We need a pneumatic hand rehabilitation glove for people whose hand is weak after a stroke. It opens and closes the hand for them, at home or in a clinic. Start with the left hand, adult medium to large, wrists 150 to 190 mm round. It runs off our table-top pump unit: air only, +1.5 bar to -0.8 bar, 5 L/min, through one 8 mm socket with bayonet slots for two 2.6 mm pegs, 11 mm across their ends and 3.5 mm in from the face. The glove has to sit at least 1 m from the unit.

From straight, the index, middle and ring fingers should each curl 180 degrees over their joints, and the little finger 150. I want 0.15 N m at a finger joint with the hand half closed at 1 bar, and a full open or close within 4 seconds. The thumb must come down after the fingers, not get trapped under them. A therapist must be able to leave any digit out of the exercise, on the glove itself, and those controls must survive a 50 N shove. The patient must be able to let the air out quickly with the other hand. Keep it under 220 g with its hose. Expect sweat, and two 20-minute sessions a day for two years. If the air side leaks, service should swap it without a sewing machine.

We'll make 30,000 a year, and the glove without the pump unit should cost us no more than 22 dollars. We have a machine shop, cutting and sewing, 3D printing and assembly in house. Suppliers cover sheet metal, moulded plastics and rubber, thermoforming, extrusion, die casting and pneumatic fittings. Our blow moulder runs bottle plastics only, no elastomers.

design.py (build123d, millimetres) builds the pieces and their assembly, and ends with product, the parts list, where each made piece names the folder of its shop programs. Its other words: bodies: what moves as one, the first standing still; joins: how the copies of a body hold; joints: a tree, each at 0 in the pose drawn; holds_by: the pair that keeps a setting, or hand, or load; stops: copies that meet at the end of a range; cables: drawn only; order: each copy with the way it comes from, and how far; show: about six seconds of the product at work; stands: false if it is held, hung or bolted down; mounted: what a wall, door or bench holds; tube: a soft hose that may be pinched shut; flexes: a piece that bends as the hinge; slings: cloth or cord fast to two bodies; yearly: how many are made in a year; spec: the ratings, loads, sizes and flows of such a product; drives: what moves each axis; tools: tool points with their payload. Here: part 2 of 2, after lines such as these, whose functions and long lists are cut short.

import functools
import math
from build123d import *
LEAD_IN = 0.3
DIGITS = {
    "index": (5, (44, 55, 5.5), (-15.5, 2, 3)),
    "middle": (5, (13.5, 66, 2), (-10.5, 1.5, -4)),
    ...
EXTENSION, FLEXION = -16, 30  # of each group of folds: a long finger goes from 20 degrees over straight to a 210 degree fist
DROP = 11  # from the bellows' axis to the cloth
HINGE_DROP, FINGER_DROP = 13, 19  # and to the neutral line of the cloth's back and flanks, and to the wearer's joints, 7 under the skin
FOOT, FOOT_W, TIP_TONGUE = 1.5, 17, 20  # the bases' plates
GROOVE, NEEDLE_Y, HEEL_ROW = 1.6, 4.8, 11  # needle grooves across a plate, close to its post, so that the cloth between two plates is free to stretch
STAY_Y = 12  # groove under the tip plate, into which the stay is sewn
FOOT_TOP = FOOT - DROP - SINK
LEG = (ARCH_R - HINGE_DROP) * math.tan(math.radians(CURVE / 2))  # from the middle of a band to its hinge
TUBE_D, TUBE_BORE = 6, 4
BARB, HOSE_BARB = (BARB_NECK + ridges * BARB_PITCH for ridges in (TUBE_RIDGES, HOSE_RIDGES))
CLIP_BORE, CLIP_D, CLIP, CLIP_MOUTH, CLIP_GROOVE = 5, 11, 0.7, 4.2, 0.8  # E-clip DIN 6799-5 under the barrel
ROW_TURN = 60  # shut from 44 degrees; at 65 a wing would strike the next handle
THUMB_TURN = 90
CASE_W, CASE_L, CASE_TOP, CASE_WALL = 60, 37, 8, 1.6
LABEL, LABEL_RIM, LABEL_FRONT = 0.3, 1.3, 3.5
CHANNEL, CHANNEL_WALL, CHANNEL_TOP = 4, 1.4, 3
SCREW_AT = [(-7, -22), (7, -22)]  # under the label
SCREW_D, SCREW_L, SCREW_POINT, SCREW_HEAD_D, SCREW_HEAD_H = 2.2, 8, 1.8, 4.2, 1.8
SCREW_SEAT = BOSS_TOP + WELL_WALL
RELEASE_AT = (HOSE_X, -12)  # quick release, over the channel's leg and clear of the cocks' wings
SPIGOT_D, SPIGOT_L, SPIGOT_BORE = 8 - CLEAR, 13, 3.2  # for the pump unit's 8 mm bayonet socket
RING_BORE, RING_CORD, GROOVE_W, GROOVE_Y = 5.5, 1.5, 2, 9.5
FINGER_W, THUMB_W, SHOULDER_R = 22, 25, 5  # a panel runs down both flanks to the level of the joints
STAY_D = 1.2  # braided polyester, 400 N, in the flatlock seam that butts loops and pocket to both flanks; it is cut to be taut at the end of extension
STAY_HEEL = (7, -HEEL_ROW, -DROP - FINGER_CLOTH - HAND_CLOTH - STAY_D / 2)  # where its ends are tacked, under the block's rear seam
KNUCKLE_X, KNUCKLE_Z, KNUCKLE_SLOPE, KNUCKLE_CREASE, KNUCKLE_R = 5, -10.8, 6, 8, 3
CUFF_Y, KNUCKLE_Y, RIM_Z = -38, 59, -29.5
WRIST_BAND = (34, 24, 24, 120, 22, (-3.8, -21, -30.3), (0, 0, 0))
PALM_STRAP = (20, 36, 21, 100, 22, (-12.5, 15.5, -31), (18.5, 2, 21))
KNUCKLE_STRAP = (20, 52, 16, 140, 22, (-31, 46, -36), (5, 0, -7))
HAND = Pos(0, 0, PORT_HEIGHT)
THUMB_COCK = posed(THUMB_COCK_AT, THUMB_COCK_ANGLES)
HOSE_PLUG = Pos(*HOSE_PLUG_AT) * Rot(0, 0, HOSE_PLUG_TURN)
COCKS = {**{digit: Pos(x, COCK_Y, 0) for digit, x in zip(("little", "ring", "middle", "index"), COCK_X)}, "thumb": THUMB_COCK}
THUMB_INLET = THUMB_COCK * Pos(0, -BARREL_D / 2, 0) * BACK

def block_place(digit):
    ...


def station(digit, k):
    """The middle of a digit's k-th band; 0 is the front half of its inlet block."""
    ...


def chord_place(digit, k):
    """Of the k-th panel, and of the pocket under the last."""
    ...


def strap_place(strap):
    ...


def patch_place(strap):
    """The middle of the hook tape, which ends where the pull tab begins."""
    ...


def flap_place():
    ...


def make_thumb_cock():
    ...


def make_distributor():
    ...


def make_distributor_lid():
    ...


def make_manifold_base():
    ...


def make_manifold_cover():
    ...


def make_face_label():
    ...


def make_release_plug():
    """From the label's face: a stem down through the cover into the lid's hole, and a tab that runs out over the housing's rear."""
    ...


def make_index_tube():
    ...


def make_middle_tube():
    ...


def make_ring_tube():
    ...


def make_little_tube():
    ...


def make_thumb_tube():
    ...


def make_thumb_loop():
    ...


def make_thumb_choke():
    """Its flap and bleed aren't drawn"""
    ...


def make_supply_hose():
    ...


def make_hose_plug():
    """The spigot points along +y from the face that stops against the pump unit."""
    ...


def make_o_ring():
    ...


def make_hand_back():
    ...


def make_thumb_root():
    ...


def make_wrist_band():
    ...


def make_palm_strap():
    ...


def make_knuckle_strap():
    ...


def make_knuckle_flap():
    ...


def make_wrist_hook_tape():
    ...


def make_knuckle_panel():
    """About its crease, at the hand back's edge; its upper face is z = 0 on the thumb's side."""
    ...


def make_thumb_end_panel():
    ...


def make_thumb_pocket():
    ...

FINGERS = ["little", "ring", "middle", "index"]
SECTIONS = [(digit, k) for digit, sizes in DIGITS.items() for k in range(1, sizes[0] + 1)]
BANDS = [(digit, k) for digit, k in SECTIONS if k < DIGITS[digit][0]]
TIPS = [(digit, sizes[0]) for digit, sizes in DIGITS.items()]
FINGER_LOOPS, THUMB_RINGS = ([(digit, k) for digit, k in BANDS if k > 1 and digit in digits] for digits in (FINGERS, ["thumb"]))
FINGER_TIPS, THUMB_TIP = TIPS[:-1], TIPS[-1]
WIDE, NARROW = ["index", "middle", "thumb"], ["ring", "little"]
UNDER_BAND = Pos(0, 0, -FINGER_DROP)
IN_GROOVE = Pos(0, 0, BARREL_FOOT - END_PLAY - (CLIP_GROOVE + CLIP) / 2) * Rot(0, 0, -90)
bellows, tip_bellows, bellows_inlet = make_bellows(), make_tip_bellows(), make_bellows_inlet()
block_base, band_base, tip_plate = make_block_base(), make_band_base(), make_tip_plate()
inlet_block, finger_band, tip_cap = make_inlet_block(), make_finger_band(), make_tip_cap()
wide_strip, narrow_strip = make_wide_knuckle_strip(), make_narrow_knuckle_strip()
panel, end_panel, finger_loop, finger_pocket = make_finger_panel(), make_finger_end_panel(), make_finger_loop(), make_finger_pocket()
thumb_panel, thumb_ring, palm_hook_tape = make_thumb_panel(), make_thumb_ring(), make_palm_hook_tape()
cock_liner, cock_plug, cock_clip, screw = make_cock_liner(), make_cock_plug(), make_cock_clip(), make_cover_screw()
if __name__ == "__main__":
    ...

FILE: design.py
    assembly = Compound(children=[
        HAND * make_hand_back(),  # Hand back-1
        HAND * make_thumb_root(),  # Thumb root-1
        HAND * strap_place(WRIST_BAND) * make_wrist_band(),  # Wrist band-1
        HAND * patch_place(WRIST_BAND) * make_wrist_hook_tape(),  # Wrist hook tape-1
        HAND * strap_place(PALM_STRAP) * make_palm_strap(),  # Palm strap-1
        HAND * strap_place(KNUCKLE_STRAP) * make_knuckle_strap(),  # Knuckle strap-1
        *[HAND * patch_place(sizes) * palm_hook_tape for sizes in (PALM_STRAP, KNUCKLE_STRAP)],  # Palm hook tape
        HAND * flap_place() * make_knuckle_flap(),  # Knuckle flap-1
        HAND * Pos(KNUCKLE_X, KNUCKLE_Y, KNUCKLE_Z) * Rot(0, -KNUCKLE_SLOPE, 0) * make_knuckle_panel(),  # Knuckle panel-1
        *[HAND * station(digit, 1) * wide_strip for digit in WIDE],  # Wide knuckle strip
        *[HAND * station(digit, 1) * narrow_strip for digit in NARROW],  # Narrow knuckle strip
        *[HAND * chord_place(digit, k) * panel for digit, k in FINGER_LOOPS],  # Finger panel
        *[HAND * chord_place(digit, k) * end_panel for digit, k in FINGER_TIPS],  # Finger end panel
        *[HAND * station(digit, k) * UNDER_BAND * finger_loop for digit, k in FINGER_LOOPS],  # Finger loop
        *[HAND * chord_place(digit, k) * finger_pocket for digit, k in FINGER_TIPS],  # Finger pocket
        *[HAND * chord_place(digit, k) * thumb_panel for digit, k in THUMB_RINGS],  # Thumb panel
        HAND * chord_place(*THUMB_TIP) * make_thumb_end_panel(),  # Thumb end panel-1
        *[HAND * station(digit, k) * UNDER_BAND * thumb_ring for digit, k in THUMB_RINGS],  # Thumb ring
        HAND * chord_place(*THUMB_TIP) * make_thumb_pocket(),  # Thumb pocket-1
        *[HAND * block_place(digit) * block_base for digit in DIGITS],  # Block base
        *[HAND * station(digit, k) * band_base for digit, k in BANDS],  # Band base
        *[HAND * station(digit, k) * tip_plate for digit, k in TIPS],  # Tip plate
        *[HAND * block_place(digit) * bellows_inlet for digit in DIGITS],  # Bellows inlet
        *[HAND * station(digit, k - 1) * bellows for digit, k in BANDS],  # Bellows
        *[HAND * station(digit, k - 1) * tip_bellows for digit, k in TIPS],  # Tip bellows
        *[HAND * block_place(digit) * inlet_block for digit in DIGITS],  # Inlet block
        *[HAND * station(digit, k) * finger_band for digit, k in BANDS],  # Finger band
        *[HAND * station(digit, k) * tip_cap for digit, k in TIPS],  # Tip cap
        HAND * make_manifold_base(),  # Manifold base-1
        HAND * make_distributor(),  # Distributor-1
        HAND * Pos(0, 0, CHANNEL_TOP) * make_distributor_lid(),  # Distributor lid-1
        HAND * make_manifold_cover(),  # Manifold cover-1
        *[HAND * Pos(x, y, SCREW_SEAT) * screw for x, y in SCREW_AT],  # Cover screw
        HAND * Pos(0, 0, CASE_TOP - LABEL) * make_face_label(),  # Face label-1
        HAND * Pos(*RELEASE_AT, CASE_TOP) * make_release_plug(),  # Release plug-1
        HAND * THUMB_COCK * make_thumb_cock(),  # Thumb cock-1
        *[HAND * COCKS[digit] * cock_liner for digit in DIGITS],  # Cock liner
        *[HAND * COCKS[digit] * cock_plug for digit in DIGITS],  # Cock plug
        *[HAND * COCKS[digit] * IN_GROOVE * cock_clip for digit in DIGITS],  # Cock clip
        HAND * make_index_tube(),  # Index tube-1
        HAND * make_middle_tube(),  # Middle tube-1
        HAND * make_ring_tube(),  # Ring tube-1
        HAND * make_little_tube(),  # Little tube-1
        HAND * make_thumb_tube(),  # Thumb tube-1
        HAND * make_thumb_loop(),  # Thumb loop-1
        HAND * THUMB_INLET * Pos(0, BARB, 0) * make_thumb_choke(),  # Thumb choke-1
        HAND * make_supply_hose(),  # Supply hose-1
        HAND * HOSE_PLUG * make_hose_plug(),  # Hose plug-1
        HAND * HOSE_PLUG * Pos(0, GROOVE_Y, 0) * Rot(90, 0, 0) * make_o_ring(),  # O-ring-1
    ])


def copy(piece, item, among):
    return f"{piece}-{list(among).index(item) + 1}"


def at_station(digit, k, first, between, last):
    if (digit, k) in BANDS:
        return copy(between, (digit, k), BANDS)
    return copy(last if k else first, digit, DIGITS)


def holder(digit, k):
    return at_station(digit, k, "Inlet block", "Finger band", "Tip cap")


def foot(digit, k):
    return at_station(digit, k, "Block base", "Band base", "Tip plate")


def stall(digit, k, finger, thumb):
    """A copy of a digit's cloth at its k-th band, by the names of the piece at a band and at the tip."""
    between, last = thumb if digit == "thumb" else finger
    if (digit, k) in TIPS:
        return copy(last, (digit, k), [THUMB_TIP] if digit == "thumb" else FINGER_TIPS)
    return copy(between, (digit, k), THUMB_RINGS if digit == "thumb" else FINGER_LOOPS)


def cloth(digit, k):
    """The cloth under a digit's k-th section."""
    if k > 1:
        return stall(digit, k, ("Finger panel", "Finger end panel"), ("Thumb panel", "Thumb end panel"))
    return copy("Wide knuckle strip", digit, WIDE) if digit in WIDE else copy("Narrow knuckle strip", digit, NARROW)


def palm_side(digit, k):
    return stall(digit, k, ("Finger loop", "Finger pocket"), ("Thumb ring", "Thumb pocket"))


def section(digit, k):
    """The k-th length of a digit's bellows; its inlet comes before the first."""
    return at_station(digit, k, "Bellows inlet", "Bellows", "Tip bellows")


def link(digit, k):
    return f"{digit} {k}" if k else "hand"


def point(place, at=(0, 0, 0)):
    return list((HAND * place * Pos(*at)).position)


def way(place, along):
    return list(Plane(place).from_local_coords(along) - place.position)


def put(name, place, along, travel=25):
    return {"put": [name], "from": way(place, along), "travel": travel}


def sewing_steps(digit):
    """A digit's panels and bases are sewn while its palm side is open; loops and pocket are flatlocked on over the stay; the block's seams go through the hand's cloth."""
    count = DIGITS[digit][0]
    steps = [{"put": [cloth(digit, 1)]}, *[put(cloth(digit, k + 1), station(digit, k), DOWN) for k in range(1, count)],
             *[put(foot(digit, k), station(digit, k), UP) for k in range(1, count + 1)], *[put(palm_side(digit, k), station(digit, k), DOWN) for k in range(2, count + 1)]]
    return [{"group": f"{digit} cloth", "steps": steps}, put(f"@{digit} cloth", block_place(digit), (0, 1, 1), 40), put(foot(digit, 0), block_place(digit), UP)]


def bellows_steps(digit):
    """Each spigot is dipped in solvent and pushed home; the bellows is tried for leaks, laid on its posts and capped. With the caps prised off it comes out again."""
    count = DIGITS[digit][0]
    steps = [{"put": [section(digit, 0)]}, *[put(section(digit, k + 1), station(digit, k), AHEAD) for k in range(count)]]
    return [{"group": f"{digit} bellows", "steps": steps}, put(f"@{digit} bellows", station(digit, count / 2), UP), put(TUBES[digit], block_place(digit), UP),
            *[put(holder(digit, k), station(digit, k), UP) for k in range(count + 1)]]


def stay(digit):
    """One cord from the hand along a flank, level with the wearer's joints, under the tip plate and back along the other flank."""
    count, flank = DIGITS[digit][0], ((THUMB_W if digit == "thumb" else FINGER_W) + STAY_D) / 2
    tip, groove = station(digit, count), FOOT_TOP - FOOT + (GROOVE - STAY_D) / 2
    spots = [("hand", block_place(digit), STAY_HEEL, AHEAD), *[(link(digit, k), station(digit, k), (flank, 0, -FINGER_DROP), AHEAD) for k in range(1, count + 1)],
             (link(digit, count), tip, (flank, STAY_Y - SHOULDER_R, -DROP - SHOULDER_R), (0, 1, 1)), (link(digit, count), tip, (flank - SHOULDER_R, STAY_Y, groove), (-1, 0, 0))]
    spots += [(body, place, (-x, y, z), (u, -v, -w)) for body, place, (x, y, z), (u, v, w) in reversed(spots)]
    return {"d": STAY_D, "finish": BLUE_CLOTH["finish"], "through": [[body, point(place, at), way(place, along)] for body, place, at, along in spots]}


def bend(digits, angle):
    return {link(digit, k): angle for digit, k in SECTIONS if digit in digits}


def cocks(digits, shut):
    return {f"{digit} cock": TURNS[digit] * shut for digit in digits}


UP, DOWN, AHEAD, ASTERN = (0, 0, 1), (0, 0, -1), (0, 1, 0), (0, -1, 0)
LEVEL = Location()
STATIONS = [(digit, 0) for digit in DIGITS] + SECTIONS
PLUGS = {digit: copy("Cock plug", digit, DIGITS) for digit in DIGITS}
LINERS = {digit: copy("Cock liner", digit, DIGITS) for digit in DIGITS}
CLIPS = {digit: copy("Cock clip", digit, DIGITS) for digit in DIGITS}
SEATS = {digit: "Thumb cock-1" if digit == "thumb" else "Distributor-1" for digit in DIGITS}
TURNS = {digit: THUMB_TURN if digit == "thumb" else ROW_TURN for digit in DIGITS}
TUBES = {digit: f"{digit.capitalize()} tube-1" for digit in DIGITS}
PEAK_BAR = 1.5
FINGER_NEWTONS = 50
OPEN, FIST, KEY_GRIP = -14, 22, 2  # of each group of folds in the exercise; at the last the thumb lies on the side of the fist
RATED, PEAK = 0.18, 0.3
SPEED, THUMB_SPEED = 15, 6
BLACK_CLOTH = {"material": "fabric", "finish": "#101011 fabric"}
BLUE_CLOTH = {"material": "fabric", "finish": "#0c1428 fabric"}
BLACK_PP = {"material": "PP", "finish": "#171717 plastic"}
BLACK_PU = {"material": "TPU", "finish": "#1c1c1c plastic"}
BLACK_ABS = {"material": "ABS", "finish": "#141414 plastic"}
BLACK_PBT = {"material": "PBT-GF30", "finish": "#141414 plastic"}  # valve bodies: their stops bear a hand's full force
MADE = {
    "Hand back": BLACK_CLOTH, "Thumb root": BLACK_CLOTH, "Wrist band": BLACK_CLOTH, "Palm strap": BLUE_CLOTH,
    "Wrist hook tape": BLACK_CLOTH, "Palm hook tape": BLACK_CLOTH,
    "Knuckle strap": BLUE_CLOTH, "Knuckle flap": BLACK_CLOTH, "Knuckle panel": BLUE_CLOTH, "Wide knuckle strip": BLUE_CLOTH, "Narrow knuckle strip": BLUE_CLOTH,
    "Finger panel": BLUE_CLOTH, "Finger end panel": BLUE_CLOTH, "Finger loop": BLUE_CLOTH, "Finger pocket": BLUE_CLOTH,
    "Thumb panel": BLUE_CLOTH, "Thumb end panel": BLUE_CLOTH, "Thumb ring": BLUE_CLOTH, "Thumb pocket": BLUE_CLOTH,
    "Bellows": {**BLACK_PU, "flexible": True}, "Tip bellows": {**BLACK_PU, "flexible": True}, "Bellows inlet": BLACK_PU,
    "Inlet block": BLACK_PP, "Finger band": BLACK_PP, "Tip cap": BLACK_PP, "Block base": BLACK_PP, "Band base": BLACK_PP, "Tip plate": BLACK_PP,
    "Manifold base": BLACK_ABS, "Manifold cover": BLACK_ABS, "Hose plug": BLACK_ABS,
    "Distributor": BLACK_PBT, "Distributor lid": BLACK_PBT, "Thumb cock": BLACK_PBT,
    "Face label": {"material": "PC", "finish": "#2b2a28 plastic"},
    "Release plug": {"material": "TPU", "finish": "#b3201c plastic"},
    "Cock liner": {"material": "rubber NBR", "finish": "black rubber"},
    "Cock plug": {"material": "acetal (POM)", "finish": "#ecebe4 plastic"},
}

# Supply: air only, +1.5 and -0.8 bar at 5 L/min from the pump unit, a controller in a case of its own that is left out.
# Hose plug, supply hose, distributor, then for each digit its cock, tube, inlet and bellows. Nothing on the glove is electric.
# The thumb fills through the choke's bleed, and takes 2 s from open to rest: the fingers are shut by then, and it closes on their side. It empties freely.
# Pulling the release plug vents every open branch; a shut cock vents its own digit.
product = {
    "name": "Pneumatic hand rehabilitation glove",
    "yearly": 30000,
    "pieces": {
        **{name: {"folder": name.lower().replace(" ", "_"), **kind} for name, kind in MADE.items()},
        **{name: {"bought": "soft polyurethane air tube 6 x 4, cut to length", "material": "TPU", "finish": "#121212 plastic", "tube": TUBE_D}
           for name in [f"{digit.capitalize()} tube" for digit in DIGITS] + ["Thumb loop", "Supply hose"]},
        "Thumb choke": {"bought": "one-way restrictor insert for 4 mm bore, 0.15 mm bleed with screen", "material": "acetal (POM)", "finish": "#ecebe4 plastic"},
        "Cover screw": {"bought": f"TAPPING {SCREW_D}x{SCREW_L}"},
        "Cock clip": {"bought": f"DIN6799 {CLIP_BORE}", "material": "stainless spring steel 301"},
        "O-ring": {"bought": f"ORING {RING_BORE}x{RING_CORD}", "material": "rubber NBR"},
    },
    "bodies": {
        "hand": ["Hand back-1"],  # with straps, tubes and hoses, which are limp, and the thumb's cock, which hangs in its tubes
        **{link(digit, k): [foot(digit, k), holder(digit, k), section(digit, k), cloth(digit, k)] + ([palm_side(digit, k)] if k > 1 else []) for digit, k in SECTIONS},
        **{f"{digit} cock": [PLUGS[digit], CLIPS[digit]] for digit in DIGITS},
    },
    "joins": [
        ["Thumb root-1", "Hand back-1", "sew"], ["Manifold base-1", "Hand back-1", "sew"],
        # The hook tapes grip the loop face of the thumb root and of the flap, and are peeled off by hand; all three straps are drawn shut
        ["Wrist band-1", "Hand back-1", "sew"], ["Wrist hook tape-1", "Wrist band-1", "sew"],
        ["Palm strap-1", "Hand back-1", "sew"], ["Palm hook tape-1", "Palm strap-1", "sew"],
        ["Knuckle strap-1", "Hand back-1", "sew"], ["Palm hook tape-2", "Knuckle strap-1", "sew"], ["Knuckle flap-1", "Hand back-1", "sew"],
        ["Knuckle panel-1", "Hand back-1", "sew"], *[[cloth(digit, 1), "Knuckle panel-1", "sew"] for digit in FINGERS[1:]],
        *[[cloth(digit, 1), "Thumb root-1" if digit == "thumb" else "Hand back-1", "sew"] for digit in DIGITS],
        *[[foot(digit, j), cloth(digit, k), "sew"] for digit, k in SECTIONS for j in (k - 1, k)],
        *[[cloth(digit, k), cloth(digit, k + 1), "sew"] for digit, k in BANDS],
        *[[palm_side(digit, k), cloth(digit, k), "sew"] for digit, k in SECTIONS if k > 1],
        *[[palm_side(digit, k), cloth(digit, k + 1), "sew"] for digit, k in FINGER_LOOPS + THUMB_RINGS],
        *[[holder(digit, k), foot(digit, k), "snap"] for digit, k in STATIONS],
        *[[holder(digit, k), section(digit, k), "clamp"] for digit, k in SECTIONS],
        *[[section(digit, k - 1), section(digit, k), "weld"] for digit, k in SECTIONS],  # by solvent, as medical tubing is
        ["Distributor lid-1", "Distributor-1", "weld"],  # by ultrasound
        ["Face label-1", "Manifold cover-1", "glue"],  # self-adhesive; it peels off to reach the screws
        ["Release plug-1", "Distributor lid-1", "press"],  # pulled out by hand to empty the glove
        *[[TUBES[digit], tail, "press"] for digit in DIGITS for tail in (SEATS[digit], section(digit, 0))],
        ["Thumb loop-1", "Distributor-1", "press"], ["Thumb loop-1", "Thumb cock-1", "press"], ["Thumb choke-1", "Thumb loop-1", "press"],
        ["Supply hose-1", "Distributor-1", "press"], ["Supply hose-1", "Hose plug-1", "press"],
        *[["Manifold cover-1", hose, "clamp"] for hose in ("Supply hose-1", "Thumb loop-1")],
        *[[LINERS[digit], SEATS[digit], "press"] for digit in DIGITS],
        *[[CLIPS[digit], PLUGS[digit], "snap"] for digit in DIGITS],
    ],
    "joints": [
        # These are the hinges of the empty glove, whose cloth bends without stretching. Worn, the pocket stays on the fingertip and the loops on their bones:
        # the cloth then stretches as well, by 4 mm a group from open to fist, and the taut stay keeps the finger's own length. That stretch has no joint here
        *[{"name": link(digit, k), "type": "hinge", "on": link(digit, k - 1), "moves": link(digit, k), "at": point(station(digit, k - 1), (0, LEG, -HINGE_DROP)),
           "axis": way(block_place(digit), (-1, 0, 0)), "range": [EXTENSION, FLEXION], "flexes": section(digit, k)} for digit, k in SECTIONS],
        *[{"name": f"{digit} cock", "type": "hinge", "on": "hand", "moves": f"{digit} cock", "at": point(COCKS[digit]), "axis": way(COCKS[digit], UP),
           "range": [0, TURNS[digit]], "holds_by": [PLUGS[digit], LINERS[digit]]} for digit in DIGITS],
    ],
    "stops": [*[{"joint": link(digit, k), "at": EXTENSION, "between": [foot(digit, k - 1), foot(digit, k)]} for digit, k in SECTIONS],
              *[{"joint": f"{digit} cock", "at": end, "between": [PLUGS[digit], SEATS[digit]]} for digit in DIGITS for end in (0, TURNS[digit])]],
    "cables": [stay(digit) for digit in DIGITS],
    "slings": [[cloth(digit, k), link(digit, k - 1), link(digit, k)] for digit, k in SECTIONS],
    # One pressure works every group of folds of every open digit; none can be set alone. Rated and peak are net of the folds' own spring, at 1 and 1.5 bar and half closed.
    # Worn, and net of the cloth's stretch too, 1.5 bar give 0.47 N m at rest, 0.27 in the fist and 0.04 at the range's end; suction leaves 0.2 N m with the finger straight.
    # The folds' strain is 33% in the fist and 50% at the range's end; they break at 550%
    "drives": [{"joint": link(digit, k), "by": [holder(digit, k - 1), section(digit, k)], "rated": RATED, "peak": PEAK,
                "speed": THUMB_SPEED if digit == "thumb" else SPEED} for digit, k in SECTIONS],
    "tools": [{"on": foot(digit, k), "at": point(station(digit, k), (0, TIP_TONGUE - LEAD_IN, -DROP)), "payload_kg": 0.05} for digit, k in TIPS],  # none is rated: a 250 g cup in five digits
    "order": [
        {"put": ["Hand back-1"]},
        put("Knuckle panel-1", LEVEL, AHEAD),
        put("Knuckle flap-1", LEVEL, DOWN, 50),
        {"group": "knuckle strap", "steps": [{"put": ["Knuckle strap-1"]}, put("Palm hook tape-2", patch_place(KNUCKLE_STRAP), UP, 10)]},
        put("@knuckle strap", strap_place(KNUCKLE_STRAP), (-1, 0, 0), 90),
        put("Thumb root-1", LEVEL, DOWN, 50),
        {"group": "wrist band", "steps": [{"put": ["Wrist band-1"]}, put("Wrist hook tape-1", patch_place(WRIST_BAND), UP, 10)]},
        put("@wrist band", strap_place(WRIST_BAND), (-1, 0, 0), 70),
        {"group": "palm strap", "steps": [{"put": ["Palm strap-1"]}, put("Palm hook tape-1", patch_place(PALM_STRAP), UP, 10)]},
        put("@palm strap", strap_place(PALM_STRAP), (-1, 0, 0), 90),
        *[step for digit in DIGITS for step in sewing_steps(digit)],
        put("Manifold base-1", LEVEL, UP),
        {"group": "distributor", "steps": [{"put": ["Distributor-1"]}, put("Distributor lid-1", LEVEL, UP)]},
        put("@distributor", LEVEL, UP),
        put("Supply hose-1", LEVEL, ASTERN),
        {"group": "thumb loop", "steps": [{"put": ["Thumb loop-1"]}, put("Thumb choke-1", THUMB_INLET, ASTERN, 20)]},
        put("@thumb loop", LEVEL, ASTERN),
        put("Manifold cover-1", LEVEL, UP),
        {"put": ["Cover screw-1", "Cover screw-2"], "from": UP, "travel": 20},
        put("Face label-1", LEVEL, UP),
        put("Release plug-1", LEVEL, UP),
        {"put": [LINERS[digit] for digit in FINGERS], "from": UP, "travel": 20},
        {"put": [PLUGS[digit] for digit in FINGERS], "from": UP, "travel": 25},
        {"put": [CLIPS[digit] for digit in FINGERS], "from": AHEAD, "travel": 12},
        {"group": "thumb cock", "steps": [{"put": ["Thumb cock-1"]}, put(LINERS["thumb"], THUMB_COCK, UP), put(PLUGS["thumb"], THUMB_COCK, UP),
                                          put(CLIPS["thumb"], THUMB_COCK, AHEAD, 12)]},
        put("@thumb cock", THUMB_COCK, AHEAD, 10),
        *[step for digit in FINGERS + ["thumb"] for step in bellows_steps(digit)],
        put("Hose plug-1", HOSE_PLUG, AHEAD),
        put("O-ring-1", HOSE_PLUG, AHEAD),
    ],
    "show": [
        {"move": bend(DIGITS, OPEN), "seconds": 0.5},
        {"move": {**bend(FINGERS, FIST), **bend(["thumb"], 0)}, "seconds": 1.2},
        {"move": bend(["thumb"], KEY_GRIP), "seconds": 0.5},
        {"move": bend(DIGITS, OPEN), "seconds": 1},
        {"move": cocks(FINGERS, True), "seconds": 0.3},
        {"move": bend(["thumb"], FIST), "seconds": 1.1},
        {"move": bend(["thumb"], OPEN), "seconds": 0.7},
        {"move": {**cocks(["ring", "little"], False), **cocks(["thumb"], True)}, "seconds": 0.3},
        {"move": bend(["ring", "little"], FIST), "seconds": 0.8},
        {"move": bend(["ring", "little"], OPEN), "seconds": 0.7},
        {"move": cocks(DIGITS, False), "seconds": 0.3},
        {"move": bend(DIGITS, 0), "seconds": 0.4},
    ],
    "spec": {
        "grams": 170,
        "loads": [*[{"in": room, "bar": PEAK_BAR} for room in ("Distributor-1", section("index", 1))],
                  *[{"joint": f"{digit} cock", "newtons": FINGER_NEWTONS} for digit in DIGITS]],
        "flows": [{"of": "air", "bar": PEAK_BAR, "in": point(HOSE_PLUG, (0, SPIGOT_L - 1, 0)), "out": point(station(digit, k)),
                   "open": {f"{digit} cock": 0}, "shut": {f"{digit} cock": TURNS[digit]}, "bore": 2} for digit, k in TIPS],
    },
    "stands": False,
    "mounted": ["Hand back-1"],  # strapped to the wearer's hand, which isn't drawn
}
